Customers who build assembly and test cells keep asking us for a small pneumatic parallel gripper. They pick up machined parts such as bearing rings and valve bodies, some from outside and some from inside, in any attitude. The parts weigh up to 1.1 kg and vary in width, so I want 25.4 mm of stroke in all, 12.7 mm per jaw, at 60 mm/s. At 7 bar each jaw should press with 107 N closing and 88 N opening, with fingers that touch the part up to 56 mm above the jaw face (6 N m per jaw). The two jaws together must also stand a straight pull or push of 556 N (125 lbf). The part must end up within 0.05 mm of the gripper's centre, whatever its width. If the air fails, it shouldn't drop the part.

It goes on small robots, so keep it within 120 mm long, 45 mm wide, 55 mm high and 0.7 kg. Supply is dry air at 3.4 to 7 bar through two M5 fittings. It bolts on by its base or its back with four M3 screws on 25.4 x 12.7 mm. There are two 3 mm dowels: 25.4 mm apart between the screw rows on the base, 38.1 mm apart in line with the upper row on the back. Existing fingers have four M4 screws on 19 x 15.5 mm, a 4 mm key across the middle and two 4 mm dowels 19 mm apart. Customers sense the jaws with 4 mm round cylinder switches.

Some cells stand beside curing ovens, so allow for 5 to 100 °C, and there are chips, coolant mist and grinding dust about. I'd like three million cycles before an overhaul. We expect to sell 1,000 a year, and each should cost us under 300 euros to build. How it's made, and by whom, is up to you.

# The design

**What the fingers do to the guide**

The grip force itself is modest. The difficulty is where it acts. The part pushes back 56 mm above the jaw face, while any cylinder has to lie well below that face. If the cylinder's axis is 36 mm below it, the couple on each jaw is 107 N x 92 mm = 9.8 N m. The guide has to take that in a body no longer than 120 mm, and still let the jaw move freely.

A plain slide is the cheap answer, so I size it first. About 30 mm of guide length is available per jaw. The pressure gathers toward the ends, roughly 20 mm apart, so each end carries about 490 N. With a friction coefficient of 0.1, the 980 N in all costs 98 N of drag, which is nearly the whole grip. The jaws must run on rollers.

**Two pistons in one bore**

Each jaw needs 107 N at the finger. I allow about 12 N of drag, and a closing spring can give back 8 N, so the air must supply 111 N. At 7 bar that is 159 mm², and a 14.3 mm bore gives 161 mm² and 112 N.

Two such cylinders side by side would be short. With 2.5 mm walls they take 36 mm of the 45 mm width. The remaining 9 mm can't hold a switch groove on each side at bore height, since each is about 6.7 mm deep. Each piston would also pull its jaw off-centre. So I put both pistons in one bore along the body, under the middle of the jaws. Air between them opens the jaws, and air behind them closes them.

Each piston carries its jaw on a 4 mm hardened pin, which passes through a slot in the bore's roof. The pin bends over 17.25 mm from the jaw's underside to the bore axis: 112 N x 17.25 mm / 6.28 mm³ = 308 MPa, or 348 MPa when a link adds the other piston's force. A hardened dowel pin yields only above 1,500 MPa; its fatigue at the press fit has to be tested. In use the slot must never meet a seal. It is 17.1 mm long, the travel is 12.7 mm, and a ramped undercut at its inner end takes about 0.5 mm more, 30.3 mm in all. The seals' heels stand 30.4 mm apart, so both just stay on unbroken bore, with their sealing lips more than 1 mm further away.

The pistons are also the stops. Each is 36.5 mm long, and the caps' inner faces lie 49.2 mm from the middle, which leaves exactly 12.7 mm. They are turned from 6061-T6, as are the caps.

**Rollers, ways and preload**

Each jaw flank has a V groove facing a 90 degree ridge on the channel wall. Between them lies a cage with two rows of eight rollers, 1.5 x 2.5 mm. If there is no preload, two rows' worth of rollers carry the couple, and the end roller takes 9,840 N mm / (2 x 306 mm² / 9.45 mm x sin 45°) = 215 N. That is about 2,000 MPa of contact pressure. Hardened steel stands about 4,000 MPa at rest; aluminium doesn't come close.

A steel body could carry the races itself. But the body keeps about 110 cm³ of metal, which is 0.86 kg in steel, over the limit before anything is fitted. So the body is 6061-T6, about 0.3 kg, with two ground ways of O1 tool steel let into its walls. The jaws are 16MnCr5, with the stem case hardened and ground.

Three M3 screws cross the channel and draw its walls together to take out the last 0.02 mm of play. The jaws run between these screws, and that sets the length. From the middle screw's axis outward come 1.5 mm of screw, 0.5 mm of gap, 31.7 mm of jaw stem with its wipers, 12.7 mm of travel, 0.5 mm of gap and 1.5 mm to the next axis: 48.4 mm. With room for the screw heads and way pins, the body becomes 106 mm long.

**Keeping the part in the middle**

Two pistons on the same air don't move together by themselves. A rack and pinion would couple them, but it needs three parts with cut and hardened teeth in every gripper. A rocker on a central pivot with two links does the same with flat plates, in which only round eyes need finishing. The cost aim decides for the linkage.

The rocker's pins lie at 8.5 mm radius and the links are 25 mm between eyes, which turns the rocker 94 degrees over the stroke. When one finger touches first, the other piston's 112 N passes through the linkage. At the steepest link angle of 20 degrees that is 119 N per link. From jaw to pivot there are three joints with up to about 0.017 mm of play each. Half of each counts, so the part can lie 0.025 mm off centre.

The linkage lies between bore and jaws, in a pocket under a 0.8 mm stainless cover, which the jaws keep in its seat.

**Air, springs and heat**

Two 4 mm galleries run the length of the body. One feeds both ends of the bore. The other links the plugged end and base ports to the bore's middle, which the M5 opening port feeds directly. A 2.5 mm drill, the M3 tapping size, would have to go 21 diameters deep to reach the middle from either end; a 4 mm drill goes 13. The end mouths are therefore bushed down to M3. Small chokes, 0.5 mm at the ends and 0.7 mm in the middle, limit the speed if someone forgets the flow controls.

A closing spring sits between each piston and its cap. It gives 8 N closed and 12 N open. Without air pressing on the seals I expect only about 5 N of drag, so it closes an empty gripper. At 100 °C nitrile seals would be at their limit, so U-cups and O-rings are FKM. Each piston carries a magnet for the switches in the two side grooves.

**Making a thousand a year**

The body is sawn from an extruded blank and milled on all sides, then hard anodised, with the bore honed. The cages are moulded: 4,000 a year with 16 small lipped windows each is no job for a cutter. Wipers, cover, links and rocker are laser cut. Rollers, pins, screws, seals, magnets and retaining rings are bought. Left and right halves use the same pieces turned round, so there is one jaw, one way and one piston to make.

**Building and servicing it**

Bushes, plugs and the pivot pin go in first, then the pistons from the ends, turned by a notch in their outer faces. The rocker, links and cover follow from above. The jaws, with pins, wipers and filled cages, are lowered until their pins enter the pistons. Only then do the ways slide in from the end, since their ridges would block the jaws. Way pins, springs, caps and rings close it up. One full stroke places the cages, and then the preload screws are tightened. The way pins can be punched out again from outside.

**Against the brief**

- Stroke: met, 12.7 mm per jaw.
- Force at 7 bar: 112 - 12 + 8 = 108 N closing and 112 - 12 - 12 = 88 N opening. This has almost no margin and rests on my estimate of drag; to be tested, with a larger bore if it falls short.
- Payload: met by calculation for a part held still, but missed at low pressure for any inside grip and for wet parts. With friction of 0.2, an outside grip holds 43 N against 11 N of weight at 7 bar. An inside grip at 3.4 bar, the weakest case, holds about 12 N, which leaves 1 N for the robot's acceleration, or about a tenth of a g. With friction of 0.17 even a part held still would slip. Cells that grip from inside with less than 6 bar need a pressure booster ahead of the valve, still to be priced: at 6 bar the inside grip holds 2 x (96 - 12 - 12) N x 0.2 = 29 N, 2.7 times the weight. Wet with coolant, friction can drop to 0.1: an outside grip at 3.4 bar then holds 2 x (55 - 12 + 8) N x 0.1 = 10 N and loses the part, so wet parts need the booster too. This has to be tested on a moving robot with 3.4 bar supply before release.
- Speed: to be tested with flow controls. There are no bumpers, so the stops rely on those controls and the chokes.
- Finger moment: met on the rollers: 215 N on the worst one, plus 200 N if all the pull of three screws at 0.9 N m reaches them, against about 800 N at 4,000 MPa.
- Straight load of 556 N: met on the rollers, about 25 N each. With the jaws closed their centres lie 3.5 mm off the cages' middles, which brings the worst roller to about 46 N, or 260 N together with the finger moment and 460 N with preload, still under 800 N.
- Centring: play allows 0.025 mm against 0.05 mm. Eye distances and the places of pivot, drive pins and dowels must share the rest; their tolerances have yet to be set, and the whole is to be tested.
- Air failure: missed at full payload. The springs alone hold about 0.3 kg from outside, and they release an inside grip. So each gripper comes with two pilot-operated check valves rated for 100 °C, one for either hose, close to the M5 port, which trap the air. Between each valve and its port goes a hand vent to free the part, since an outside grip traps its air in one hose and an inside grip in the other. How long the valves hold 1.1 kg, also from inside, has to be tested before release, and valves and vents add to cost.
- Size: met, 106 x 39.6 x 49.5 mm. Mass: met, about 0.6 kg. Both are without the flow controls, check valves and vents, which have 0.1 kg left.
- Air supply, mounting, fingers and switches: met, with the given patterns, two M5 ports and grooves for 4 mm switches. The air supply is met only where neither booster nor purge hose is needed; the buyer has still to be asked about both.
- Heat: the seals suit it, but the preload doesn't hold by itself. From 20 to 100 °C the aluminium between the way seats outgrows the steel by 29 mm x 11e-6 x 80 = 0.026 mm, which can take all of the preload. The screws must be trimmed at working temperature. But cooling from 100 to 5 °C then squeezes the rollers by 0.030 mm, and the load and drag from that must be worked out before release.
- Dirt: missed for fine dust and mist until the purge is worked out. The wipers run with a 0.2 mm gap at the walls, which stops chips but not fine dust or mist. A purge port into the linkage pocket can blow clean air outward. Where there is dust or mist it must always do so, which takes a third hose, and the flow has to be found in grinding dust before release. The model doesn't yet have this hose, nor the booster, the flow controls, the check valves and the hand vents.
- Three million cycles: to be tested. The aluminium pistons run on the honed bore coating without a wear band, and that is my main doubt. If they wear, they need a hard low-friction coating.
- Cost: not costed. The extruded blank, the flat linkage, the moulded cages and the shared left and right pieces serve it, but it must still be priced against 300 euros.

design.py (build123d, millimetres) builds the pieces and their assembly, and ends with product, the parts list, where each made piece names the folder of its shop programs. Its other words: bodies: what moves as one, the first standing still; joins: how the copies of a body hold; joints: a tree, each at 0 in the pose drawn; flexible: thin and springy; stops: copies that meet at the end of a range; loops: pins that close a linkage; couples: gears, screws, belts and cables; springs: their two ends; order: each copy with the way it comes from, and how far; show: about six seconds of the product at work; stands: false if it is held, hung or bolted down; mounted: what a wall, door or bench holds; planet: wheels on a carrier; carries: the load of its use; yearly: how many are made in a year; spec: the ratings, loads, sizes and flows of such a product; drives: what moves each axis; tools: tool points with their payload; tolerances: datums, sizes and fits that matter, by piece.

FILE: design.py
"""Pneumatic parallel gripper: two roller-guided jaws, bore 14.3, stroke 25.4, closing springs, FKM seals."""
from math import asin, atan2, cos, degrees, pi, radians, sin, sqrt, tan

from build123d import *


# Stroke and ratings
TRAVEL = 12.7  # each jaw
OPENED = 2.8
JAW_FORCE, INSIDE_FORCE = 107, 88  # N at 7 bar: closing, with the spring; opening, against it
JAW_MOMENT, AXIAL_LOAD = 6000, 556  # static ratings: N mm on each jaw, N on both
JAW_SPEED = 60  # mm/s, as set by the flow controls in the ports
SUPPLY_BAR = 7

# Holes
CORE = {3: 2.5, 4: 3.3, 5: 4.2}  # tap drills, ISO 261 coarse threads
DRILL_POINT = 140
REAM_STOCK = 0.2
REAM_SHORT = 0.6  # the reamer stops so far above the drill's cone
MOUTH = 0.2  # chamfer of tapped and reamed holes
LEAD_IN = 0.3
PRESS_IN_ALUMINIUM, PRESS_IN_STEEL = 0.02, 0.015  # holes for m6 pins are so much under size

# Body profile
BODY_L, BODY_W, BODY_H = 106, 39.6, 43.8
END, SIDE = BODY_L / 2, BODY_W / 2
BODY_CHAMFER, END_EDGE, CHANNEL_EDGE = 2.25, 0.3, 0.2
CHANNEL_W, FLOOR_Z = 26, 30.6
WALL_Y = CHANNEL_W / 2
GROOVE_D, GROOVE_NECK = 4.3, 3.2
GROOVE_Y, GROOVE_Z = 15.3, 16.6
GROOVE_MOUTH, GROOVE_LIP_Y, GROOVE_BLEND = 6.5, 17.55, 0.8

# Cylinder
BORE_D, BORE_Z = 14.3, 13.5
PISTON_FORCE = round(SUPPLY_BAR / 10 * pi * BORE_D**2 / 4)
CAP_SEAT_D, CAP_SEAT_DEPTH = 18, 4.2
SEAL_RAMP = 30  # wherever a lip enters the bore or an O-ring its seat, also behind the ring groove
RING_MARGIN, RING_T, RING_WALL = 0.8, 0.5, 1.9  # spiral retaining ring for an 18 bore, its section
RING_GROOVE_D, RING_GROOVE_W, RING_GAP = 19, 0.6, 1
RING_GROOVE_END = RING_MARGIN + RING_GROOVE_W

# Air ports, M5 and M3 to ISO 261
GALLERY_D = 4  # drilled from both ends; a drill of the M3 core size would not reach the middle
BUSH_D, BUSH_L = 4.5, 4  # flush bushes in the galleries' mouths carry the M3 end ports
GALLERY_Y, CLOSE_Z, OPEN_Z = 10.7, 4.7, 6.9
OPEN_PORT, CLOSE_PORT = (0, 9.4), (37.8, 6.9)  # x, z on the front
PORT_THREAD, OPEN_PORT_DEPTH, CLOSE_PORT_DEPTH = 5, 6.5, 10.8
OPEN_FEED_DEPTH = 11.5  # from the middle port toward the bore
REAR_FEED_Z, REAR_FEED_DEPTH = 7.8, 12.5  # through the opening gallery toward the bore
CROSS_X = 47.5
CROSS_DEPTH, CROSS_FEED_D, CROSS_FEED_DEPTH = 11.5, 1.5, 20.5  # through the closing gallery, and on under each cap seat
# The air leaves the bore through chokes, which hold the jaws under 200 mm/s even without flow controls
END_CHOKE_D, END_CHOKE_Z, END_CHOKE_L = 0.5, 5.1, 1.3  # behind each piston
MIDDLE_CHOKE_D, MIDDLE_CHOKE_L = 0.7, 3.8  # between the pistons, at the end of either feed
BASE_PORT_X = 4.6
PURGE = (10.3, 27.2)
PURGE_DEPTH = 17
PLUG_L, PLUG_THREAD = 3, 4

# Port arrows; their 1 mm stem and round corners are the cutter's
ARROW_L, ARROW_W, ARROW_STEM, ARROW_BARB, ARROW_GAP, ARROW_DEPTH = 2.9, 2.4, 1, 0.8, 0.5, 0.3
OPEN_ARROWS_X, CLOSE_ARROWS_X = -10, 28.4
END_ARROWS_Y, END_ARROWS_Z = 15.9, 8.1

# Mounting
MOUNT_X, MOUNT_Z = 40.2, 27.2
MOUNT_D, MOUNT_CBORE_D, MOUNT_CBORE_DEPTH = 4.3, 7.4, 4.2  # for ISO 4762 M4
PATTERN_L, PATTERN_W = 25.4, 12.7  # M3 pattern on base and rear
PATTERN_THREAD, PATTERN_DRILL = 5.5, 7.2
REAR_PATTERN_Z, REAR_DOWEL_X = 17, 19.05
DOWEL_D, DOWEL_DEPTH = 3, 4  # H7 for ISO 8734

# Preload screws: they draw the walls onto the rollers; 0.9 N m would close the free walls by about 0.04
SCREW_X, SCREW_Z, SCREW_L = 48.4, 39.5, 35
SCREW_CLEAR, SCREW_CBORE_D, SCREW_CBORE_DEPTH = 3.4, 7, 3

# Ways: 90 degree ridges
WAY_Z, WAY_H, WAY_LAND = 34.4, 4.8, 0.3
WAY_APEX_Y = WALL_Y - WAY_H / 2
WAY_TONGUE, WAY_PLAY = 1.5, 0.04
WAY_BACK_PLAY = 0.01  # behind each way until the screws are tightened; the rollers' grade is picked to leave it
WAY_SEAT_Y = WALL_Y + WAY_TONGUE + WAY_BACK_PLAY
SEAT_BAND, RACE_BAND, RACE_RA = 0.012, 0.004, 0.2  # plus or minus on each way seat and each ground flank, and the flanks' finish
WAY_LEAD, WAY_LEAD_L = 0.4, 4  # the ridge falls away at its ends, to pick up the rollers and lift the jaw as it is slid in
WAY_PIN_X, WAY_PIN_D, WAY_PIN_L, WAY_PIN_SUNK = 50.6, 2, 8, 0.3
WAY_HOLE_D = 2.4  # clear of the pins' crests, hot and cold; right through, so that they can be punched out for service

# Rollers and cages
ROLLER_D, ROLLER_L, ROLLER_PITCH, ROLLERS = 1.5, 2.5, 2.7, 8
ROLLER_UP = 1.55  # from the way's apex along its flank to the roller's middle
CAGE_L, CAGE_T, CAGE_LEG, CAGE_PLAY, CAGE_GAP = 22.6, 1, 3.7, 0.2, 0.2
WINDOW_W, LIP_GAP, LIP_L, LIP_T = 1.6, 1.45, 0.5, 0.2  # one by one, the rollers snap in between lips, which keep them on both faces

# Jaws
JAW_L, JAW_W, JAW_TOP_Z, PLATE_T = 33, 35, 49.5, 5.4
JAW_CLOSED_X = 17.5  # key slot of the closed jaw
JAW_GAP, JAW_EDGE, JAW_CORNER = 0.3, 0.2, 0.3
JAW_LIFT = 0.15  # the jaws keep the linkage cover in its seat
JAW_Z = FLOOR_Z + JAW_LIFT
JAW_H = JAW_TOP_Z - JAW_Z
STEM_W, STEM_H = CHANNEL_W - 2 * JAW_GAP, JAW_H - PLATE_T
TRACK_Z = WAY_Z - JAW_Z
TRACK_APEX_Y = WAY_APEX_Y - ROLLER_D * sqrt(2)
TRACK_LAND, RELIEF_W, RELIEF_DEPTH = 0.3, 1, 0.3
FOOT_Y = TRACK_APEX_Y + TRACK_Z - TRACK_LAND
KEY_W, KEY_DEPTH = 4, 2  # for a DIN 6885 key, 4 wide
TARGET_D, TARGET_DEPTH = 5, 4.5  # seat of a sensor target, depth
FINGER_PITCH_X, FINGER_PITCH_Y = 19, 15.5
FINGER_THREAD, FINGER_DRILL = 6.5, 8.8  # M4
FINGER_DOWEL_D, FINGER_DOWEL_DEPTH = 4, 5  # H7 for ISO 8734, depth

# Wipers
WIPER_T, WIPER_GAP = 0.8, 0.2
WIPER_SCREW_PITCH = 11
INNER_SET_BACK, OUTER_SET_BACK = 1, 0.3  # the wipers stop 0.5 short of the preload screws
STEM_X0, STEM_X1 = -JAW_L / 2 + INNER_SET_BACK + WIPER_T, JAW_L / 2 - OUTER_SET_BACK - WIPER_T
WIPER_SCREW_L, WIPER_THREAD, WIPER_DRILL = 5, 5.2, 7

# Drive pins and their slots
DRIVE_PIN_D, DRIVE_PIN_L, DRIVE_PIN_SEAT, DRIVE_PIN_OFFSET = 4, 28, 8, 1.4
PIN_CLOSED_X = JAW_CLOSED_X + DRIVE_PIN_OFFSET
PIN_SLOT_W, COVER_SLOT_W, SLOT_OVERRUN = 4.4, 5, 0.2  # the pins never reach their slots' ends
PIN_SLOT_X, PIN_SLOT_L = PIN_CLOSED_X + TRAVEL / 2, TRAVEL + DRIVE_PIN_D + 2 * SLOT_OVERRUN
PIVOT_EYE_D, DRIVE_EYE_D = 3.01, 4.014  # ground H6, just clear of the largest m6 pins; three joints in a row leave the work within 0.025 of the middle

# The bore is undercut round each slot's inner end: a lip that is pushed in passes under that edge and meets a ramp
UNDERCUT_D, UNDERCUT_L, UNDERCUT_PAST = 14.8, 2.4, 0.05
UNDERCUT_X = PIN_SLOT_X - PIN_SLOT_L / 2 - UNDERCUT_PAST

# Caps
BOSS_D, BOSS_R = 13.5, 0.5
BOSS_H = RING_MARGIN + RING_T
CAP_D, CAP_T, CAP_POCKET_DEPTH = CAP_SEAT_D - 0.1, 2.5, 2.6
ORING_ID, ORING_CORD, ORING_ROOT_D, ORING_GROOVE_W = 16, 1, 16.4, 1.3  # ISO 3601, 20% squeeze
CAP_X = END - BOSS_H - CAP_T

# Pistons; their flat ends are the stops, on each other when closed and on the caps when open
PISTON_D, PISTON_END_D = BORE_D - 0.1, 13.5  # only the long skirt between the seals bears in the bore
PISTON_INNER_L, PISTON_OUTER_L = PIN_CLOSED_X, CAP_X - PIN_CLOSED_X - TRAVEL  # from the eye
INNER_LAND, OUTER_LAND = 1.7, 0.8
NOTCH_W = 3.5  # across both lands: a blade in the outer notch turns the piston until the inner one straddles the pivot pin
PISTON_EYE_D = 4.1  # the piston floats on its pin, since bore and ways come from different set-ups
EYE_RELIEF_D, EYE_RELIEF_DEPTH = 5, 6.6  # the pin bears at the piston's axis, and so cannot cock it
CUP_ID, CUP_W, CUP_GROOVE_W = 11.1, 1.6, 1.8  # 1/16 inch U-cup for a 9/16 inch bore
CUP_HEEL, CUP_LIP, CUP_HOLLOW, CUP_FLARE = 0.1, 0.35, 0.9, 0.15
# The heels stand 30.4 apart, more than slot, ramp and travel together: both cups stay on unbroken bore
CUP_HEELS = {1: PISTON_OUTER_L - OUTER_LAND - CUP_GROOVE_W, -1: INNER_LAND + CUP_GROOVE_W - PISTON_INNER_L}
PISTON_WEB, SPRING_POCKET_D = 7.2, 9
MAGNET_D, MAGNET_L, MAGNET_POCKET_D = 7, 5, 7.1

# Closing springs: 0.32 N/mm, 8 N closed and 12 N open (540 to 810 MPa), against about 5 N of breakaway
SPRING_WIRE, SPRING_D, SPRING_COILS, SPRING_FREE = 0.7, 8.5, 16, 55

# Linkage of the synchronous version; without equalizer and links the jaws are independent
PIVOT_D, PIVOT_L, EQ_PIN_L = 3, 26, 6
EQ_SEAT_D = 2.98  # reamed for a press fit, outside the hardened hub
EQ_RADIUS, EQ_T, EQ_HUB_D, EQ_END_D = 8.5, 4, 9, 6.2
LINK_L, LINK_T, LINK_SMALL_D, LINK_BIG_D = 25, 2, 6.2, 7.6
EQ_EYES = [(-EQ_RADIUS, EQ_SEAT_D), (0, PIVOT_EYE_D), (EQ_RADIUS, EQ_SEAT_D)]  # x, diameter
LINK_EYES = [(0, PIVOT_EYE_D), (LINK_L, DRIVE_EYE_D)]
# The equalizer rocks in a well, and each link lies on the floor of a shallower lane. The walls are 0.2 to 0.3 clear in use;
# laid against them for assembly, the links have their eyes over those of the closed pistons
WELL_L, WELL_W, WELL_R, WELL_Z = 23.8, 19.2, 6, 23.5
LINK_Z = WELL_Z + EQ_T
LANE_L, LANE_Y0, LANE_Y1, LANE_R, LANE_Z = 35.8, -4, 10.5, 4.2, LINK_Z - 0.05
COVER_L, COVER_W, COVER_R, COVER_T, COVER_PLAY = 73, 25, 5, 0.8, 0.15
COVER_Z = FLOOR_Z - COVER_T

ON_BASE = (Align.CENTER, Align.CENTER, Align.MIN)


def equalizer_angle(opened):
    """Degrees from +Y toward +X of the right link's pin, with the jaws so far open."""
    x = PIN_CLOSED_X + opened
    return degrees(asin((x**2 + EQ_RADIUS**2 - LINK_L**2) / (2 * x * EQ_RADIUS)))


def link_angle(opened):
    """Degrees of the right link from +X."""
    a = radians(equalizer_angle(opened))
    return degrees(atan2(-EQ_RADIUS * cos(a), PIN_CLOSED_X + opened - EQ_RADIUS * sin(a)))


JAW_X, PIN_X = JAW_CLOSED_X + OPENED, PIN_CLOSED_X + OPENED
CAGE_X = JAW_CLOSED_X + (STEM_X0 + STEM_X1) / 2 + TRAVEL / 4 + OPENED / 2
SPRING_X = PIN_X + PISTON_WEB / 2
SPRING_FITTED = CAP_X + CAP_POCKET_DEPTH - SPRING_X
EQ_ANGLE, LINK_ANGLE = equalizer_angle(OPENED), link_angle(OPENED)
EQ_PIN_X, EQ_PIN_Y = EQ_RADIUS * sin(radians(EQ_ANGLE)), EQ_RADIUS * cos(radians(EQ_ANGLE))
WELL_ANGLE = -(equalizer_angle(0) + equalizer_angle(TRAVEL)) / 2

# Hole patterns: x, z on front and rear; y, z on the ends; x, y on the base and the jaw
BOTH = (1, -1)
SCREWS = [(x, SCREW_Z) for x in (0, -SCREW_X, SCREW_X)]
WAY_PINS = [(s * WAY_PIN_X, WAY_Z) for s in BOTH]
MOUNTS = [(s * MOUNT_X, MOUNT_Z) for s in BOTH]
CROSS_HOLES = [(s * CROSS_X, CLOSE_Z) for s in BOTH]
GALLERIES = [(-GALLERY_Y, CLOSE_Z), (GALLERY_Y, OPEN_Z)]
BASE_PORTS = [(BASE_PORT_X, -GALLERY_Y), (-BASE_PORT_X, GALLERY_Y)]
BASE_TAPS = [(s * PATTERN_L / 2, t * PATTERN_W / 2) for s in BOTH for t in BOTH]
BASE_DOWELS = [(s * PATTERN_L / 2, 0) for s in BOTH]
REAR_TAPS = [(x, REAR_PATTERN_Z + z) for x, z in BASE_TAPS]
REAR_DOWELS = [(s * REAR_DOWEL_X, REAR_PATTERN_Z + PATTERN_W / 2) for s in BOTH]
FINGER_TAPS = [(s * FINGER_PITCH_X / 2, t * FINGER_PITCH_Y / 2) for s in BOTH for t in BOTH]
WIPER_SCREWS = [(s * WIPER_SCREW_PITCH / 2, 0) for s in BOTH]
FINGER_DOWELS = [(s * FINGER_PITCH_X / 2, 0) for s in BOTH]


# Places on the body's faces, z pointing out of the metal
def on_front(x, z):
    return Location(Plane((x, -SIDE, z), (1, 0, 0), (0, -1, 0)))


def on_rear(x, z):
    return Location(Plane((x, SIDE, z), (-1, 0, 0), (0, 1, 0)))


def on_end(side, y, z):
    return Location(Plane((side * END, y, z), (0, side, 0), (side, 0, 0)))


def on_base(x, y):
    return Location(Plane((x, y, 0), (1, 0, 0), (0, 0, -1)))


def along(x, z, way=1):
    """A place on the middle plane, its z along the body and its y up."""
    return Location(Plane((x, 0, z), (0, way, 0), (way, 0, 0)))


def point_length(d):
    return d / 2 / tan(radians(DRILL_POINT / 2))


def ramp_length(step):
    return step / tan(radians(SEAL_RAMP))


def turned(outline):
    """A solid of revolution about Z from (radius, z) corners."""
    with BuildPart(mode=Mode.PRIVATE) as solid:
        with BuildSketch(Plane.XZ):
            with BuildLine():
                Polyline(*outline, close=True)
            make_face()
        revolve(axis=Axis.Z)
    return solid.part


def drilled(d, depth):
    return turned([(0, 0), (d / 2, 0), (d / 2, -depth), (0, -depth - point_length(d))])


def stepped(d, depth, pilot, pilot_depth, mouth):
    """A hole with a chamfered mouth, whose pilot goes deeper and ends in the drill's point."""
    return turned([(0, 0), (d / 2 + mouth, 0), (d / 2, -mouth), (d / 2, -depth), (pilot / 2, -depth),
                   (pilot / 2, -pilot_depth), (0, -pilot_depth - point_length(pilot))])


def tapped(d, thread, drill_depth):
    return stepped(d, thread, CORE[d], drill_depth, MOUTH)


def reamed(d, depth, mouth=MOUTH, tight=0):
    return stepped(d - tight, depth, d - REAM_STOCK, depth + REAM_SHORT, mouth)


def counterbored(d, depth, cbore_d, cbore_depth):
    return turned([(0, 0), (cbore_d / 2 + MOUTH, 0), (cbore_d / 2, -MOUTH), (cbore_d / 2, -cbore_depth), (d / 2, -cbore_depth), (d / 2, -depth), (0, -depth)])


def arrow_pair(outward):
    """Tail, neck, barb, tip and barb of two opposed arrows along x, on the middle line of their stroke."""
    near, far = (ARROW_GAP + ARROW_STEM) / 2, ARROW_GAP / 2 + ARROW_L - ARROW_STEM / 2
    tail, neck, tip = (near, far - ARROW_BARB, far) if outward else (far, near + ARROW_BARB, near)
    barb = (ARROW_W - ARROW_STEM) / 2
    return [[(s * tail, 0), (s * neck, 0), (s * neck, barb), (s * tip, 0), (s * neck, -barb)] for s in BOTH]


def arrows(outward):
    with BuildPart(mode=Mode.PRIVATE) as marks:
        for tail, neck, *head in arrow_pair(outward):
            with BuildSketch():
                with BuildLine():
                    Polyline(*head, close=True)
                make_face()
                offset(amount=ARROW_STEM / 2)
                with Locations(((tail[0] + neck[0]) / 2, 0)):
                    SlotCenterToCenter(abs(tail[0] - neck[0]), ARROW_STEM)
            extrude(amount=ARROW_DEPTH, dir=(0, 0, -1))
    return marks.part


def flank(up, off):
    """y, z from the way's apex of a point so far up its upper flank and so far off it."""
    return (up - off) * sin(radians(45)), (up + off) * cos(radians(45))


def mirrored(half):
    """An outline that is symmetric about its second axis, from its right half."""
    return half + [(-u, v) for u, v in reversed(half)]


def body_section():
    """The outer profile with its two sensor grooves, in y and z."""
    flare = (GROOVE_MOUTH - GROOVE_NECK) / 2
    lip = [(GROOVE_Y, GROOVE_NECK / 2), (GROOVE_LIP_Y, GROOVE_NECK / 2), (GROOVE_LIP_Y + flare, GROOVE_MOUTH / 2), (SIDE, GROOVE_MOUTH / 2)]
    with BuildSketch(mode=Mode.PRIVATE) as groove:
        Polygon(*[(y, -z) for y, z in lip], *reversed(lip), align=None)
        with Locations((GROOVE_Y, 0)):
            Circle(GROOVE_D / 2)
    with BuildSketch(mode=Mode.PRIVATE) as section:
        Rectangle(BODY_W, BODY_H, align=(Align.CENTER, Align.MIN))
        chamfer(section.vertices(), BODY_CHAMFER)
        with Locations((0, GROOVE_Z)), PolarLocations(0, 2):
            add(groove.sketch, mode=Mode.SUBTRACT)
        fillet(section.vertices().filter_by(lambda v: abs(v.Y - GROOVE_Z) < GROOVE_D / 2), GROOVE_BLEND)
    return section.sketch


def make_body():
    seat, bore, ring = CAP_SEAT_D / 2, BORE_D / 2, RING_GROOVE_D / 2
    lead = ramp_length(LEAD_IN)
    cap_seat = turned([(0, 0), (seat + LEAD_IN, 0), (seat, -lead), (seat, -RING_MARGIN), (ring, -RING_MARGIN),
                       (ring, -RING_GROOVE_END), (seat + LEAD_IN, -RING_GROOVE_END), (seat, -RING_GROOVE_END - lead), (seat, -CAP_SEAT_DEPTH),
                       (bore + LEAD_IN, -CAP_SEAT_DEPTH), (bore, -CAP_SEAT_DEPTH - lead), (0, -CAP_SEAT_DEPTH - lead)])
    ramp = ramp_length(UNDERCUT_D / 2 - bore)
    undercut = turned([(0, -ramp), (bore, -ramp), (UNDERCUT_D / 2, 0), (UNDERCUT_D / 2, UNDERCUT_L), (0, UNDERCUT_L)])
    wall = SIDE - WALL_Y
    features = [
        # cylinder
        (cap_seat, [on_end(s, 0, BORE_Z) for s in BOTH]),
        (undercut, [along(s * UNDERCUT_X, BORE_Z, s) for s in BOTH]),
        # closing line
        (tapped(5, PORT_THREAD, CLOSE_PORT_DEPTH), [on_front(*CLOSE_PORT)]),
        (tapped(3, PLUG_THREAD, CROSS_DEPTH), [on_front(*p) for p in CROSS_HOLES]),
        (drilled(CROSS_FEED_D, CROSS_FEED_DEPTH), [on_front(*p) for p in CROSS_HOLES]),
        (drilled(END_CHOKE_D, CAP_SEAT_DEPTH + END_CHOKE_L), [on_end(s, 0, END_CHOKE_Z) for s in BOTH]),
        # opening line
        (tapped(5, PORT_THREAD, OPEN_PORT_DEPTH), [on_front(*OPEN_PORT)]),
        (drilled(CORE[3], OPEN_FEED_DEPTH), [on_front(*OPEN_PORT)]),
        (drilled(MIDDLE_CHOKE_D, OPEN_FEED_DEPTH + MIDDLE_CHOKE_L), [on_front(*OPEN_PORT)]),
        (tapped(3, PLUG_THREAD, REAR_FEED_DEPTH), [on_rear(0, REAR_FEED_Z)]),
        (drilled(MIDDLE_CHOKE_D, REAR_FEED_DEPTH + MIDDLE_CHOKE_L), [on_rear(0, REAR_FEED_Z)]),
        # base ports, seats of the end ports' bushes, and purge port
        (tapped(3, PATTERN_THREAD, PATTERN_DRILL), [on_base(*p) for p in BASE_PORTS]),
        (reamed(BUSH_D, BUSH_L, tight=PRESS_IN_ALUMINIUM), END_PORTS),
        (tapped(3, PLUG_THREAD, PURGE_DEPTH), [on_front(*PURGE)]),
        # preload screw threads, way pins and pivot pin
        (tapped(3, wall + 1, wall + 2), [on_rear(*p) for p in SCREWS]),
        (drilled(WAY_PIN_D, wall), [face(*p) for face in (on_front, on_rear) for p in WAY_PINS]),
        (reamed(PIVOT_D, WELL_Z + 1, LEAD_IN, PRESS_IN_ALUMINIUM), [on_base(0, 0)]),
        # mounting patterns
        (tapped(3, PATTERN_THREAD, PATTERN_DRILL), [on_base(*p) for p in BASE_TAPS] + [on_rear(*p) for p in REAR_TAPS]),
        (reamed(DOWEL_D, DOWEL_DEPTH), [on_base(*p) for p in BASE_DOWELS] + [on_rear(*p) for p in REAR_DOWELS]),
        # arrows beside the ports
        (arrows(True), [on_front(OPEN_ARROWS_X, OPEN_PORT[1])] + [on_end(s, END_ARROWS_Y, END_ARROWS_Z) * Rot(Z=90) for s in BOTH]),
        (arrows(False), [on_front(CLOSE_ARROWS_X, CLOSE_PORT[1])] + [on_end(s, -END_ARROWS_Y, END_ARROWS_Z) * Rot(Z=90) for s in BOTH]),
    ]
    with BuildPart() as body:
        with BuildSketch(Plane.YZ):
            add(body_section())
        extrude(amount=END, both=True)
        rims = body.edges().group_by(Axis.X)
        chamfer(rims[0] + rims[-1], END_EDGE)
        # channel, way seats, bore and galleries
        with BuildSketch(Plane.YZ):
            Polygon(*mirrored([(WALL_Y, FLOOR_Z), (WALL_Y, BODY_H - CHANNEL_EDGE), (WALL_Y + CHANNEL_EDGE, BODY_H)]), align=None)
            with Locations((0, WAY_Z)):
                Rectangle(2 * WAY_SEAT_Y, WAY_H)
            with Locations((0, BORE_Z)):
                Circle(BORE_D / 2)
            with Locations(*GALLERIES):
                Circle(GALLERY_D / 2)
        extrude(amount=END, both=True, mode=Mode.SUBTRACT)
        # cover seat, the links' lanes and the equalizer's well
        with BuildSketch(Plane.XY.offset(COVER_Z)):
            RectangleRounded(COVER_L + 2 * COVER_PLAY, COVER_W + 2 * COVER_PLAY, COVER_R)
        extrude(amount=COVER_T, mode=Mode.SUBTRACT)
        with BuildSketch(Plane.XY.offset(LANE_Z)):
            with PolarLocations(0, 2), Locations((0, LANE_Y0)):
                RectangleRounded(LANE_L, LANE_Y1 - LANE_Y0, LANE_R, align=Align.MIN)
        extrude(amount=COVER_Z - LANE_Z, mode=Mode.SUBTRACT)
        with BuildSketch(Plane.XY.offset(WELL_Z)):
            RectangleRounded(WELL_W, WELL_L, WELL_R, rotation=WELL_ANGLE)
        extrude(amount=COVER_Z - WELL_Z, mode=Mode.SUBTRACT)
        # drive pin slots
        with BuildSketch(Plane.XY.offset(BORE_Z)):
            with GridLocations(2 * PIN_SLOT_X, 0, 2, 1):
                SlotOverall(PIN_SLOT_L, PIN_SLOT_W)
        extrude(amount=LANE_Z - BORE_Z, mode=Mode.SUBTRACT)
        # preload screws and through mounting
        with Locations(*[on_front(*p) for p in SCREWS]):
            add(counterbored(SCREW_CLEAR, SIDE, SCREW_CBORE_D, SCREW_CBORE_DEPTH), mode=Mode.SUBTRACT)
        with Locations(*[on_front(*p) for p in MOUNTS]):
            add(counterbored(MOUNT_D, BODY_W, MOUNT_CBORE_D, MOUNT_CBORE_DEPTH), mode=Mode.SUBTRACT)
        for feature, places in features:
            with Locations(*places):
                add(feature, mode=Mode.SUBTRACT)
    return body.part


def make_jaw():
    """Origin under the key slot's middle; +x is the outer end."""
    root = TRACK_APEX_Y + RELIEF_W / 2
    stem = [(FOOT_Y, 0), (FOOT_Y, TRACK_LAND), (root, TRACK_Z - RELIEF_W / 2), (TRACK_APEX_Y - RELIEF_DEPTH, TRACK_Z - RELIEF_W / 2),
            (TRACK_APEX_Y - RELIEF_DEPTH, TRACK_Z + RELIEF_W / 2), (root, TRACK_Z + RELIEF_W / 2),
            (STEM_W / 2, TRACK_Z + STEM_W / 2 - TRACK_APEX_Y), (STEM_W / 2, STEM_H)]
    with BuildPart() as jaw:
        with BuildSketch(Plane.XY.offset(STEM_H)):
            RectangleRounded(JAW_L, JAW_W, JAW_CORNER)
        extrude(amount=PLATE_T)
        chamfer(jaw.edges().group_by(Axis.Z)[-1], JAW_EDGE)
        with BuildSketch(Plane.YZ.offset(STEM_X0)):
            Polygon(*mirrored(stem), align=None)
        extrude(amount=STEM_X1 - STEM_X0)
        # finger face
        with BuildSketch(Plane.XZ):
            Polygon(*mirrored([(KEY_W / 2, JAW_H - KEY_DEPTH), (KEY_W / 2, JAW_H - JAW_EDGE), (KEY_W / 2 + JAW_EDGE, JAW_H)]), align=None)
        extrude(amount=JAW_W / 2, both=True, mode=Mode.SUBTRACT)
        with Locations((0, 0, JAW_H)):
            CounterSinkHole(TARGET_D / 2, TARGET_D / 2 + MOUTH, TARGET_DEPTH, counter_sink_angle=90)
            with Locations(*FINGER_TAPS):
                add(tapped(4, FINGER_THREAD, FINGER_DRILL), mode=Mode.SUBTRACT)
            with Locations(*FINGER_DOWELS):
                add(reamed(FINGER_DOWEL_D, FINGER_DOWEL_DEPTH, LEAD_IN), mode=Mode.SUBTRACT)
        # drive pin seat and wiper screws
        with Locations(on_base(DRIVE_PIN_OFFSET, 0)):
            add(reamed(DRIVE_PIN_D, DRIVE_PIN_SEAT, LEAD_IN, PRESS_IN_STEEL), mode=Mode.SUBTRACT)
        with Locations(along(STEM_X1, TRACK_Z), along(STEM_X0, TRACK_Z, -1)), Locations(*WIPER_SCREWS):
            add(tapped(3, WIPER_THREAD, WIPER_DRILL), mode=Mode.SUBTRACT)
    return jaw.part


def make_way():
    """Origin on the ridge's apex line; the tongue points to +y."""
    land, half, back = WAY_LAND / 2, (WAY_H - WAY_PLAY) / 2, WAY_H / 2 + WAY_TONGUE
    ridge = [(half, half), (land, land), (land, -land), (half, -half)]
    with BuildPart() as way:
        with BuildSketch(Plane.YZ):
            Polygon(*ridge, (back, -half), (back, half), align=None)
        extrude(amount=END, both=True)
        for s in BOTH:
            with BuildSketch(Plane.YZ.offset(s * (END - WAY_LEAD_L))):
                Polygon(*ridge, (-back, -half), (-back, half), align=None)
            extrude(amount=2 * WAY_LEAD_L, dir=Vector(s * WAY_LEAD_L, WAY_LEAD).normalized(), mode=Mode.SUBTRACT)
        with Locations(*[Location((x, back, 0), (-90, 0, 0)) for x, _ in WAY_PINS]):
            Hole(WAY_HOLE_D / 2)
    return way.part


def roller_places():
    """The middles of one cage's rollers, from the way's apex, each with its axis along z."""
    y, z = flank(ROLLER_UP, ROLLER_D / 2)
    return [Location(((k - (ROLLERS - 1) / 2) * ROLLER_PITCH, y, s * z), (-45 * s, 0, 0)) for s in BOTH for k in range(ROLLERS)]


def make_roller_cage():
    """An angled strip with two rows of lipped windows; origin on the way's apex line."""
    near, far, window = (ROLLER_D - CAGE_T) / 2, (ROLLER_D + CAGE_T) / 2, ROLLER_L + CAGE_PLAY
    with BuildPart() as cage:
        with BuildSketch(Plane.YZ):
            Polygon(flank(-near, near), flank(CAGE_LEG, near), flank(CAGE_LEG, far), flank(-far, far), align=None)
            mirror(about=Plane.XZ)
            with Locations((WAY_H / 2 - CAGE_GAP, 0)):
                Rectangle(CAGE_LEG, 4 * CAGE_LEG, align=(Align.MIN, Align.CENTER), mode=Mode.SUBTRACT)
        extrude(amount=CAGE_L / 2, both=True)
        with Locations(*roller_places()):
            Box(LIP_GAP, ROLLER_D, window, mode=Mode.SUBTRACT)
            Box(WINDOW_W, CAGE_T - 2 * LIP_T, window, mode=Mode.SUBTRACT)
            with Locations(*[(0, 0, s * (window + LIP_L) / 4) for s in BOTH]):
                Box(WINDOW_W, ROLLER_D, (window - LIP_L) / 2, mode=Mode.SUBTRACT)
    return cage.part


def wiper_outline():
    """The channel's section less a running gap, about the middle between the screws; its foot stays above the jaw's, clear of the cover's end."""
    side, notch = WALL_Y - WIPER_GAP, WAY_APEX_Y - WIPER_GAP * sqrt(2)
    return mirrored([(side, WIPER_GAP - TRACK_Z), (side, notch - side), (notch, 0), (side, side - notch),
                     (side, STEM_H - TRACK_Z - WIPER_GAP)])


def make_wiper():
    with BuildPart() as wiper:
        with BuildSketch():
            Polygon(*wiper_outline(), align=None)
            with Locations(*WIPER_SCREWS):
                Circle(SCREW_CLEAR / 2, mode=Mode.SUBTRACT)
        extrude(amount=WIPER_T)
    return wiper.part


def make_linkage_cover():
    with BuildPart() as cover:
        with BuildSketch():
            RectangleRounded(COVER_L, COVER_W, COVER_R)
            with GridLocations(2 * PIN_SLOT_X, 0, 2, 1):
                SlotCenterToCenter(TRAVEL, COVER_SLOT_W, mode=Mode.SUBTRACT)
        extrude(amount=COVER_T)
    return cover.part


def tangent(d0, d1, length):
    """Where the upper common tangent touches a circle at the origin and one at x = length."""
    a = asin((d0 - d1) / 2 / length)
    return (d0 / 2 * sin(a), d0 / 2 * cos(a)), (length + d1 / 2 * sin(a), d1 / 2 * cos(a))


def lever(d0, d1, length):
    (x0, y0), (x1, y1) = tangent(d0, d1, length)
    with BuildSketch(mode=Mode.PRIVATE) as outline:
        Polygon((x0, -y0), (x1, -y1), (x1, y1), (x0, y0), align=None)
        Circle(d0 / 2)
        with Locations((length, 0)):
            Circle(d1 / 2)
    return outline.sketch


def make_equalizer():
    with BuildPart() as equalizer:
        with BuildSketch():
            add(lever(EQ_HUB_D, EQ_END_D, EQ_RADIUS))
            mirror(about=Plane.YZ)
        extrude(amount=EQ_T)
        for x, d in EQ_EYES:
            with Locations((x, 0, EQ_T)):
                CounterSinkHole(d / 2, d / 2 + LEAD_IN, counter_sink_angle=90)
    return equalizer.part


def make_link():
    with BuildPart() as link:
        extrude(lever(LINK_SMALL_D, LINK_BIG_D, LINK_L), amount=LINK_T)
        for x, d in LINK_EYES:
            with Locations((x, 0, LINK_T)):
                CounterSinkHole(d / 2, d / 2 + LEAD_IN, counter_sink_angle=90)
    return link.part


def make_piston():
    """Along z about its cross hole; the spring pocket opens to +z."""
    ends = [(1, PISTON_OUTER_L, OUTER_LAND, SPRING_POCKET_D), (-1, PISTON_INNER_L, INNER_LAND, MAGNET_POCKET_D)]
    skirt, rim, root = PISTON_D / 2, PISTON_END_D / 2, CUP_ID / 2
    with BuildPart() as piston:
        for s, length, land, pocket in ends:
            heel = abs(CUP_HEELS[s])
            outline = [(0, 0), (skirt, 0), (skirt, heel), (root, heel), (root, length - land), (rim, length - land), (rim, length - LEAD_IN),
                       (rim - LEAD_IN, length), (pocket / 2 + LEAD_IN, length), (pocket / 2, length - LEAD_IN), (pocket / 2, PISTON_WEB / 2), (0, PISTON_WEB / 2)]
            add(turned([(r, s * z) for r, z in outline]))
            with Locations((0, 0, s * length)):
                Box(NOTCH_W, PISTON_D, 2 * land, mode=Mode.SUBTRACT)
        with Locations(Location((0, skirt, 0), (-90, 0, 0))):
            add(drilled(EYE_RELIEF_D, EYE_RELIEF_DEPTH), mode=Mode.SUBTRACT)
            CounterSinkHole(PISTON_EYE_D / 2, EYE_RELIEF_D / 2 + LEAD_IN, counter_sink_angle=90)
    return piston.part


def make_cap():
    """Along z from its inner face."""
    with BuildPart() as cap:
        Cylinder(CAP_D / 2, CAP_T, align=ON_BASE)
        Cylinder(BOSS_D / 2, CAP_T + BOSS_H, align=ON_BASE)
        chamfer(cap.edges().sort_by(Axis.Z)[0], LEAD_IN)
        fillet(cap.edges().sort_by(Axis.Z)[-1], BOSS_R)
        with BuildSketch(Plane.XZ):
            with Locations((ORING_ROOT_D / 2, CAP_T / 2)):
                Rectangle(ORING_CORD, ORING_GROOVE_W, align=(Align.MIN, Align.CENTER))
        revolve(axis=Axis.Z, mode=Mode.SUBTRACT)
        with Locations(Rot(X=180)):
            Hole(SPRING_POCKET_D / 2, CAP_POCKET_DEPTH)
    return cap.part


def make_port_bush():
    """Tapped M3 right through; origin on its outer face."""
    with BuildPart() as bush:
        Cylinder(BUSH_D / 2, BUSH_L, align=(Align.CENTER, Align.CENTER, Align.MAX))
        chamfer(bush.edges().sort_by(Axis.Z)[0], LEAD_IN)
        CounterSinkHole(3 / 2, 3 / 2 + MOUTH / 2, counter_sink_angle=90)
    return bush.part


def make_closing_spring():
    with BuildPart() as spring:
        Cylinder(SPRING_D / 2, SPRING_FITTED, align=ON_BASE)
        Hole(SPRING_D / 2 - SPRING_WIRE)
    return spring.part


# Bought parts
def make_u_cup():
    """Heel on z = 0, lips toward +z, spread as they are before bore and groove press them together."""
    inner, outer, heel, root = CUP_ID / 2 - CUP_FLARE, BORE_D / 2 + CUP_FLARE, BORE_D / 2 - CUP_HEEL, CUP_W - CUP_HOLLOW
    return turned([(CUP_ID / 2, 0), (heel, 0), (heel, root), (outer, CUP_W - CUP_LIP), (outer, CUP_W), (outer - CUP_LIP, CUP_W),
                   (outer - 2 * CUP_LIP, root), (inner + 2 * CUP_LIP, root), (inner + CUP_LIP, CUP_W), (inner, CUP_W),
                   (inner, CUP_W - CUP_LIP), (CUP_ID / 2, root)])


def make_o_ring():
    with BuildPart() as ring:
        Torus((ORING_ID + ORING_CORD) / 2, ORING_CORD / 2)
    return ring.part


def make_retaining_ring():
    with BuildPart() as ring:
        Cylinder(RING_GROOVE_D / 2, RING_T, align=ON_BASE)
        Hole(RING_GROOVE_D / 2 - RING_WALL)
        Box(RING_GROOVE_D, RING_GAP, RING_T, align=(Align.MIN, Align.CENTER, Align.MIN), mode=Mode.SUBTRACT)
    return ring.part


def make_pin(d, length, edge=None):
    with BuildPart() as pin:
        Cylinder(d / 2, length, align=ON_BASE)
        chamfer(pin.edges().filter_by(GeomType.CIRCLE), edge or d / 10)
    return pin.part


def make_roller():
    with BuildPart() as roller:
        Cylinder(ROLLER_D / 2, ROLLER_L)
    return roller.part


def make_preload_screw(d=3, head_d=5.5, head_h=3, key=2.5, socket=1.65):
    with BuildPart() as screw:
        Cylinder(head_d / 2, head_h, align=ON_BASE)
        Cylinder(d / 2, SCREW_L, align=(Align.CENTER, Align.CENTER, Align.MAX))
        chamfer(screw.edges().sort_by(Axis.Z)[0], d / 10)
        fillet(screw.edges().sort_by(Axis.Z)[-1], d / 10)
        with BuildSketch(Plane.XY.offset(head_h)):
            RegularPolygon(key / 2, 6, major_radius=False, rotation=30)
        extrude(amount=-socket, mode=Mode.SUBTRACT)
    return screw.part


def make_wiper_screw(d=3, head_d=5.7, head_h=1.65, rim=0.25, crown_d=2.6, dome_r=3.2, key=2, socket=1):
    with BuildPart() as screw:
        with BuildSketch(Plane.XZ):
            with BuildLine():
                Polyline((crown_d / 2, head_h), (0, head_h), (0, -WIPER_SCREW_L), (d / 2, -WIPER_SCREW_L), (d / 2, 0), (head_d / 2, 0), (head_d / 2, rim))
                RadiusArc((crown_d / 2, head_h), (head_d / 2, rim), dome_r)
            make_face()
        revolve(axis=Axis.Z)
        with BuildSketch(Plane.XY.offset(head_h)):
            RegularPolygon(key / 2, 6, major_radius=False)
        extrude(amount=-socket, mode=Mode.SUBTRACT)
    return screw.part


def make_plug(d=3, key=1.5, socket=1.2):
    with BuildPart() as plug:
        Cylinder(d / 2, PLUG_L, align=(Align.CENTER, Align.CENTER, Align.MAX))
        chamfer(plug.edges().sort_by(Axis.Z)[0], d / 10)
        with BuildSketch():
            RegularPolygon(key / 2, 6, major_radius=False, rotation=30)
        extrude(amount=-socket, mode=Mode.SUBTRACT)
    return plug.part

# The left half is the right half turned about Z
HALVES = [Rot(Z=0), Rot(Z=180)]
CAGES = [Pos(s * CAGE_X, 0, WAY_Z) * half * Pos(0, WAY_APEX_Y, 0) for s in BOTH for half in HALVES]
END_PORTS = [on_end(s, *p) for s in BOTH for p in GALLERIES]
PLUGS = END_PORTS + [on_front(*p) for p in (*CROSS_HOLES, PURGE)] + [on_rear(0, REAR_FEED_Z)] + [on_base(*p) for p in BASE_PORTS]


if __name__ == "__main__":
    jaw, way, cage, roller, wiper, link = make_jaw(), make_way(), make_roller_cage(), make_roller(), make_wiper(), make_link()
    piston, u_cup, magnet, spring = make_piston(), make_u_cup(), make_pin(MAGNET_D, MAGNET_L, MOUTH), make_closing_spring()
    cap, o_ring, ring, bush = make_cap(), make_o_ring(), make_retaining_ring(), make_port_bush()
    drive_pin, way_pin, equalizer_pin = make_pin(DRIVE_PIN_D, DRIVE_PIN_L), make_pin(WAY_PIN_D, WAY_PIN_L), make_pin(PIVOT_D, EQ_PIN_L)
    preload_screw, wiper_screw, plug = make_preload_screw(), make_wiper_screw(), make_plug()
    wipers = [half * along(JAW_X + x, WAY_Z, s) for half in HALVES for x, s in ((STEM_X1, 1), (STEM_X0, -1))]
    assembly = Compound(children=[
        Location() * make_body(),  # Body-1
        *[half * Pos(JAW_X, 0, JAW_Z) * jaw for half in HALVES],  # Jaw
        *[half * Pos(0, WAY_APEX_Y, WAY_Z) * way for half in HALVES],  # Way
        *[face(*p) * Pos(0, 0, -WAY_PIN_SUNK - WAY_PIN_L) * way_pin for face in (on_rear, on_front) for p in WAY_PINS],  # Way pin
        *[place * cage for place in CAGES],  # Roller cage
        *[place * window * roller for place in CAGES for window in roller_places()],  # Roller
        *[on_front(*p) * Pos(0, 0, -SCREW_CBORE_DEPTH) * preload_screw for p in SCREWS],  # Preload screw
        *[place * wiper for place in wipers],  # Wiper
        *[place * Pos(*p, WIPER_T) * wiper_screw for place in wipers for p in WIPER_SCREWS],  # Wiper screw
        *[half * Pos(PIN_X, 0, JAW_Z + DRIVE_PIN_SEAT - DRIVE_PIN_L) * drive_pin for half in HALVES],  # Drive pin
        *[half * along(PIN_X, BORE_Z) * piston for half in HALVES],  # Piston
        *[half * along(PIN_X + CUP_HEELS[s], BORE_Z, s) * u_cup for half in HALVES for s in BOTH],  # U-cup
        *[half * along(PIN_X - PISTON_WEB / 2, BORE_Z, -1) * magnet for half in HALVES],  # Magnet
        *[half * along(SPRING_X, BORE_Z) * spring for half in HALVES],  # Closing spring
        *[half * along(CAP_X, BORE_Z) * cap for half in HALVES],  # Cap
        *[half * along(CAP_X + CAP_T / 2, BORE_Z) * o_ring for half in HALVES],  # Cap O-ring
        *[half * along(CAP_X + CAP_T, BORE_Z) * ring for half in HALVES],  # Retaining ring
        Pos(0, 0, LINK_Z - PIVOT_L) * make_pin(PIVOT_D, PIVOT_L),  # Pivot pin-1
        Location((0, 0, WELL_Z), 90 - EQ_ANGLE) * make_equalizer(),  # Equalizer-1
        *[half * Pos(EQ_PIN_X, EQ_PIN_Y, WELL_Z) * equalizer_pin for half in HALVES],  # Equalizer pin
        *[half * Location((EQ_PIN_X, EQ_PIN_Y, LINK_Z), LINK_ANGLE) * link for half in HALVES],  # Link
        Pos(0, 0, COVER_Z) * make_linkage_cover(),  # Linkage cover-1
        *[place * bush for place in END_PORTS],  # Port bush
        *[place * plug for place in PLUGS],  # Plug
    ])


def share(name, n, count=2):
    """The n-th set of so many copies of a piece."""
    return [f"{name}-{k + 1}" for k in range((n - 1) * count, n * count)]


def lead_roller(n):
    return share("Roller", n, 4 * ROLLERS)[0]


def hardened_pin(d, length):
    return {"bought": f"ISO 8734 hardened and ground dowel pin {d} x {length}", "material": "bearing steel 100Cr6", "finish": "steel",
            "grams": round(0.00617 * d**2 * length, 2)}


def piston_steps(n, s):
    outer, inner = share("U-cup", n)
    return [{"group": f"piston {n}", "steps": [
                {"put": [f"Piston-{n}"]},
                {"put": [f"Magnet-{n}"], "from": [-s, 0, 0], "travel": 20},
                {"put": [inner], "from": [-s, 0, 0], "travel": 8},
                {"put": [outer], "from": [s, 0, 0], "travel": 8}]},
            {"put": [f"@piston {n}"], "from": [s, 0, 0], "travel": 60}]


def jaw_steps(n, s):
    steps = [{"put": [f"Jaw-{n}"]}, {"put": [f"Drive pin-{n}"], "from": [0, 0, -1], "travel": 12}]
    for k, t in zip((2 * n - 1, 2 * n), BOTH):
        steps += [{"put": copies, "from": [s * t, 0, 0], "travel": 10} for copies in ([f"Wiper-{k}"], share("Wiper screw", k))]
    cages = []  # a filled cage weighs 0.7 g, and sticks in its greased track until the channel shuts it in
    for k, t in zip((2 * n - 1, 2 * n), BOTH):
        cages.append({"group": f"cage {k}", "steps": [
            {"put": [f"Roller cage-{k}"]},
            {"put": share("Roller", 2 * k - 1, ROLLERS), "from": [0, -t, 1], "travel": 5},
            {"put": share("Roller", 2 * k, ROLLERS), "from": [0, -t, -1], "travel": 5}]})
        steps.append({"put": [f"@cage {k}"], "from": [0, t, 0], "travel": 15})
    return [*cages, {"group": f"jaw {n}", "steps": steps}, {"put": [f"@jaw {n}"], "from": [0, 0, 1], "travel": 45}]


OLIVE = "#788a32"
SIDES = [(1, "right", 1), (2, "left", -1)]  # copy number, name, way along X
ROLLER_AXES = {n: Plane(CAGES[2 * n - 2] * roller_places()[0]) for n, _, _ in SIDES}
CLOSED, OPEN = -OPENED, TRAVEL - OPENED
BUSHES = share("Port bush", 1, len(END_PORTS))
WAY_RACE, JAW_RACE = flank(ROLLER_UP, 0), flank(ROLLER_UP, ROLLER_D)  # y, z from the way's apex, where the upper rollers run

product = {
    "name": "Pneumatic parallel gripper, roller guided, bore 14.3, stroke 25.4",
    "yearly": 1000,
    "pieces": {
        "Body": {"folder": "body", "material": "aluminium 6061-T6", "finish": f"{OLIVE} anodised aluminium"},
        "Jaw": {"folder": "jaw", "material": "case-hardening steel 16MnCr5", "finish": "nickel"},
        "Way": {"folder": "way", "material": "tool steel O1", "finish": f"{OLIVE} phosphated steel"},
        "Roller cage": {"folder": "roller_cage", "material": "PA6-GF30", "finish": "white plastic"},
        "Wiper": {"folder": "wiper", "material": "stainless steel 304", "finish": "stainless steel"},
        "Piston": {"folder": "piston", "material": "aluminium 6061-T6", "finish": "aluminium"},
        "Closing spring": {"folder": "closing_spring", "material": "spring steel", "finish": "steel"},
        "Cap": {"folder": "cap", "material": "aluminium 6061-T6", "finish": f"{OLIVE} anodised aluminium"},
        "Port bush": {"folder": "port_bush", "material": "aluminium 6061-T6", "finish": f"{OLIVE} anodised aluminium"},
        "Equalizer": {"folder": "equalizer", "material": "case-hardening steel 16MnCr5", "finish": "steel"},
        "Link": {"folder": "link", "material": "tool steel O1", "finish": "steel"},
        "Linkage cover": {"folder": "linkage_cover", "material": "stainless steel 304", "finish": "stainless steel"},
        "Roller": {"bought": f"cylindrical bearing roller {ROLLER_D} x {ROLLER_L}, grade G2", "material": "bearing steel 100Cr6", "finish": "steel", "grams": 0.035},
        "Way pin": {"bought": f"ISO 8740 grooved pin {WAY_PIN_D} x {WAY_PIN_L}", "material": "free-cutting steel 11SMnPb30",
                    "finish": f"{OLIVE} phosphated steel", "grams": 0.15},
        "Drive pin": hardened_pin(DRIVE_PIN_D, DRIVE_PIN_L),
        "Pivot pin": hardened_pin(PIVOT_D, PIVOT_L),
        "Equalizer pin": hardened_pin(PIVOT_D, EQ_PIN_L),
        "Preload screw": {"bought": f"ISO4762 M3x{SCREW_L}", "finish": "blackened steel"},
        "Wiper screw": {"bought": f"ISO7380 M3x{WIPER_SCREW_L}", "finish": "blackened steel"},
        "Plug": {"bought": f"ISO4026 M3x{PLUG_L}", "finish": "stainless steel"},
        "U-cup": {"bought": f"pneumatic U-cup piston seal {BORE_D} x {CUP_ID} x {CUP_W}, FKM", "material": "rubber FKM", "finish": "black rubber", "grams": 0.14},
        "Cap O-ring": {"bought": f"ORING {ORING_ID}x{ORING_CORD}", "material": "rubber FKM"},
        "Magnet": {"bought": f"MAGNET {MAGNET_D}x{MAGNET_L}"},  # grade N42SH, for 120 C; like poles face each other
        "Retaining ring": {"bought": f"internal spiral retaining ring for bore {CAP_SEAT_D}", "material": "spring steel", "finish": f"{OLIVE} phosphated steel",
                           "grams": 0.4, "flexible": True},
    },
    "bodies": {
        "frame": ["Body-1"],
        **{f"{side} jaw": [f"Jaw-{n}", f"Drive pin-{n}", *share("Wiper", n), *share("Wiper screw", n, 4)] for n, side, _ in SIDES},
        **{f"{side} piston": [f"Piston-{n}", f"Magnet-{n}", *share("U-cup", n)] for n, side, _ in SIDES},
        **{f"{side} cages": [*share("Roller cage", n), *share("Roller", n, 4 * ROLLERS)[1:]] for n, side, _ in SIDES},
        **{f"{side} roller": [lead_roller(n)] for n, side, _ in SIDES},
        "equalizer": ["Equalizer-1", "Equalizer pin-1", "Equalizer pin-2"],
        **{f"{side} link": [f"Link-{n}"] for n, side, _ in SIDES},
    },
    "joins": [
        ["Pivot pin-1", "Body-1", "press"],
        *[[pin, "Body-1", "press"] for pin in share("Way pin", 1, 4)],
        *[[f"Drive pin-{n}", f"Jaw-{n}", "press"] for n, _, _ in SIDES],
        *[[f"Equalizer pin-{n}", "Equalizer-1", "press"] for n, _, _ in SIDES],
        *[[f"Magnet-{n}", f"Piston-{n}", "glue"] for n, _, _ in SIDES],  # heat-cured epoxy
        *[[bush, "Body-1", "press"] for bush in BUSHES],  # flush, wet with anaerobic retaining compound
        *[[plug, BUSHES[k] if k < len(BUSHES) else "Body-1", "glue"] for k, plug in enumerate(share("Plug", 1, len(PLUGS)))],  # anaerobic thread sealant
        *[[screw, "Body-1", "glue"] for screw in share("Preload screw", 1, len(SCREWS))],  # removable threadlocker
        *[[screw, f"Jaw-{n}", "glue"] for n, _, _ in SIDES for screw in share("Wiper screw", n, 4)],  # removable threadlocker
    ],
    "joints": [
        *[{"name": f"{side} jaw", "type": "slide", "on": "frame", "moves": f"{side} jaw", "at": [s * JAW_X, 0, WAY_Z], "axis": [s, 0, 0],
           "range": [CLOSED, OPEN]} for _, side, s in SIDES],
        *[{"name": f"{side} piston", "type": "slide", "on": "frame", "moves": f"{side} piston", "at": [s * PIN_X, 0, BORE_Z], "axis": [s, 0, 0],
           "range": [CLOSED, OPEN]} for _, side, s in SIDES],
        *[{"name": f"{side} cages", "type": "slide", "on": "frame", "moves": f"{side} cages", "at": [s * CAGE_X, 0, WAY_Z], "axis": [s, 0, 0],
           "range": [CLOSED / 2, OPEN / 2]} for _, side, s in SIDES],
        *[{"name": f"{side} roller", "type": "hinge", "on": f"{side} cages", "moves": f"{side} roller",
           "at": list(ROLLER_AXES[n].origin), "axis": list(s * ROLLER_AXES[n].z_dir)} for n, side, s in SIDES],
        {"name": "equalizer", "type": "hinge", "on": "frame", "moves": "equalizer", "at": [0, 0, WELL_Z + EQ_T / 2], "axis": [0, 0, -1],
         "range": [equalizer_angle(opened) - EQ_ANGLE for opened in (0, TRAVEL)]},
        *[{"name": f"{side} link", "type": "hinge", "on": "equalizer", "moves": f"{side} link",
           "at": [s * EQ_PIN_X, s * EQ_PIN_Y, LINK_Z + LINK_T / 2], "axis": [0, 0, 1],
           "range": [link_angle(opened) - LINK_ANGLE + equalizer_angle(opened) - EQ_ANGLE for opened in (0, TRAVEL)]} for _, side, s in SIDES],
    ],
    "loops": [{"between": [f"{side} {part}", f"{side} jaw"], "at": [s * PIN_X, 0, z], "axis": [0, 0, 1]}
              for _, side, s in SIDES for part, z in (("link", LINK_Z + LINK_T / 2), ("piston", BORE_Z))],
    "couples": [{"follows": f"{side} {part}", "drive": f"{side} jaw", "ratio": ratio, "between": [lead_roller(n), track], "friction": True, "planet": True}
                for n, side, _ in SIDES for part, ratio, track in (("cages", 0.5, "Way-1"), ("roller", degrees(1 / ROLLER_D), f"Jaw-{n}"))],
    "stops": [{"joint": f"{side} jaw", "at": at, "between": [f"Piston-{n}", other]}
              for n, side, _ in SIDES for at, other in ((CLOSED, f"Piston-{3 - n}"), (OPEN, f"Cap-{n}"))],
    "springs": [{"copy": f"Closing spring-{n}", "from": [f"{side} piston", [s * SPRING_X, 0, BORE_Z]], "to": ["frame", [s * (SPRING_X + SPRING_FITTED), 0, BORE_Z]]}
                for n, side, s in SIDES],
    # Supply: dry air at 3.4 to 7 bar from a 4/2 valve of the host, to the two M5 ports. There is nothing electric inside.
    # The air gives 112 N, less about 12 N of drag. The spring adds 8 N or more to an outside grip, and takes up to 12 N from an inside one.
    # Without air the springs close the jaws and keep only light work; the full payload needs a fail-safe valve in the supply.
    "drives": [{"joint": f"{side} jaw", "by": ["Body-1", f"Piston-{n}"], "rated": JAW_FORCE, "peak": JAW_FORCE, "rated_opening": INSIDE_FORCE, "speed": JAW_SPEED}
               for n, side, _ in SIDES],
    "tools": [{"on": "Jaw-1", "at": [JAW_X, 0, JAW_TOP_Z], "payload_kg": 1.1}],
    "order": [
        {"put": ["Body-1"]},
        *[{"put": [bush], "from": list(Plane(place).z_dir), "travel": 6} for bush, place in zip(BUSHES, END_PORTS)],
        *[{"put": [f"Plug-{k}"], "from": list(Plane(place).z_dir), "travel": 6} for k, place in enumerate(PLUGS, 1)],
        {"put": ["Pivot pin-1"], "from": [0, 0, -1], "travel": 32},
        *[step for n, _, s in SIDES for step in piston_steps(n, s)],
        {"group": "equalizer", "steps": [{"put": ["Equalizer-1"]}, {"put": share("Equalizer pin", 1), "from": [0, 0, 1], "travel": 8}]},
        {"put": ["@equalizer"], "from": [0, 0, 1], "travel": 25},
        {"put": share("Link", 1), "from": [0, 0, 1], "travel": 20},
        {"put": ["Linkage cover-1"], "from": [0, 0, 1], "travel": 20},
        *[step for n, _, s in SIDES for step in jaw_steps(n, s)],
        {"put": share("Way", 1), "from": [1, 0, 0], "travel": 110},
        {"put": share("Way pin", 1), "from": [0, 1, 0], "travel": 10},
        {"put": share("Way pin", 2), "from": [0, -1, 0], "travel": 10},
        *[step for n, _, s in SIDES for step in (
            {"put": [f"Closing spring-{n}"], "from": [s, 0, 0], "travel": 35},
            {"group": f"cap {n}", "steps": [{"put": [f"Cap-{n}"]}, {"put": [f"Cap O-ring-{n}"], "from": [-s, 0, 0], "travel": 5}]},
            {"put": [f"@cap {n}"], "from": [s, 0, 0], "travel": 15},
            {"put": [f"Retaining ring-{n}"], "from": [s, 0, 0], "travel": 5})],
        # One full stroke before the screws are tightened brings the cages to their places between the wipers
        *[{"put": [screw], "from": [0, -1, 0], "travel": 42} for screw in share("Preload screw", 1, 3)],
    ],
    "show": [{"move": {"right jaw": at}, "seconds": 1} for at in (OPEN, CLOSED, OPEN, CLOSED, OPEN, 0)],
    "carries": [{"on": ["Jaw-1", "Jaw-2"], "newtons": AXIAL_LOAD, "way": [0, 0, s]} for s in BOTH],
    # The screws take up little play, so all that lies between the walls is held close; a gripper's two jaws are ground together
    "tolerances": {
        "Body": {"datums": [[PIN_SLOT_X, 0, 0], [0, WAY_SEAT_Y, WAY_Z], [END, 0, MOUNT_Z]],
                 "features": [*[{"at": [0, s * WAY_SEAT_Y, WAY_Z], "place": SEAT_BAND} for s in BOTH],
                              *[{"at": [s * (CAP_X + CAP_T / 2), 0, BORE_Z + CAP_SEAT_D / 2], "size": "H9"} for s in BOTH]]},
        "Way": {"datums": [[0, WAY_H / 2 + WAY_TONGUE, 0], [0, (WAY_H + WAY_TONGUE) / 2, (WAY_PLAY - WAY_H) / 2], [END, WAY_H / 2, 0]],
                "features": [{"at": [0, WAY_RACE[0], t * WAY_RACE[1]], "place": RACE_BAND, "ra": RACE_RA} for t in BOTH]},
        "Jaw": {"datums": [[KEY_W, 0, JAW_H], [DRIVE_PIN_OFFSET, 0, DRIVE_PIN_SEAT / 2], [KEY_W / 2, JAW_W / 4, JAW_H - KEY_DEPTH / 2]],
                "features": [{"at": [0, s * (WAY_APEX_Y + JAW_RACE[0]), TRACK_Z + t * JAW_RACE[1]], "place": RACE_BAND, "ra": RACE_RA} for s in BOTH for t in BOTH]},
        "Cap": {"features": [{"at": [CAP_D / 2, 0, CAP_T - LEAD_IN], "size": "h8"}, {"at": [ORING_ROOT_D / 2, 0, CAP_T / 2], "size": "h9"}]},  # for the O-ring's squeeze
    },
    "stands": False,
    "mounted": ["Body-1"],
    "spec": {
        "grams": 570,
        "size": [BODY_L, BODY_W, JAW_TOP_Z],
        "mates": [["Body-1", "M5"], ["Body-1", "M3"], ["Jaw-1", "M4"], ["Jaw-2", "M4"]],
        # The closing stroke; the opening one gives INSIDE_FORCE
        "work": [{"drive": f"{side} piston", "by": "fluid", "out": f"{side} jaw", "travel": TRAVEL, "newtons": JAW_FORCE, "rated": PISTON_FORCE} for _, side, _ in SIDES],
        "loads": [{"in": "Body-1", "bar": SUPPLY_BAR},
                  *[{"on": f"Jaw-{n}", "newtons": JAW_FORCE, "way": [s, 0, 0], "at": [s * JAW_X, 0, JAW_TOP_Z + JAW_MOMENT / JAW_FORCE]} for n, _, s in SIDES]],
        "flows": [{"of": "air", "bar": SUPPLY_BAR, "in": [OPEN_PORT[0], 1 - SIDE, OPEN_PORT[1]], "out": [0, BORE_D / 4, BORE_Z]},
                  *[{"of": "air", "bar": SUPPLY_BAR, "in": [CLOSE_PORT[0], 1 - SIDE, CLOSE_PORT[1]], "out": [s * CAP_X, 0, BORE_Z]} for s in BOTH]],
    },
}
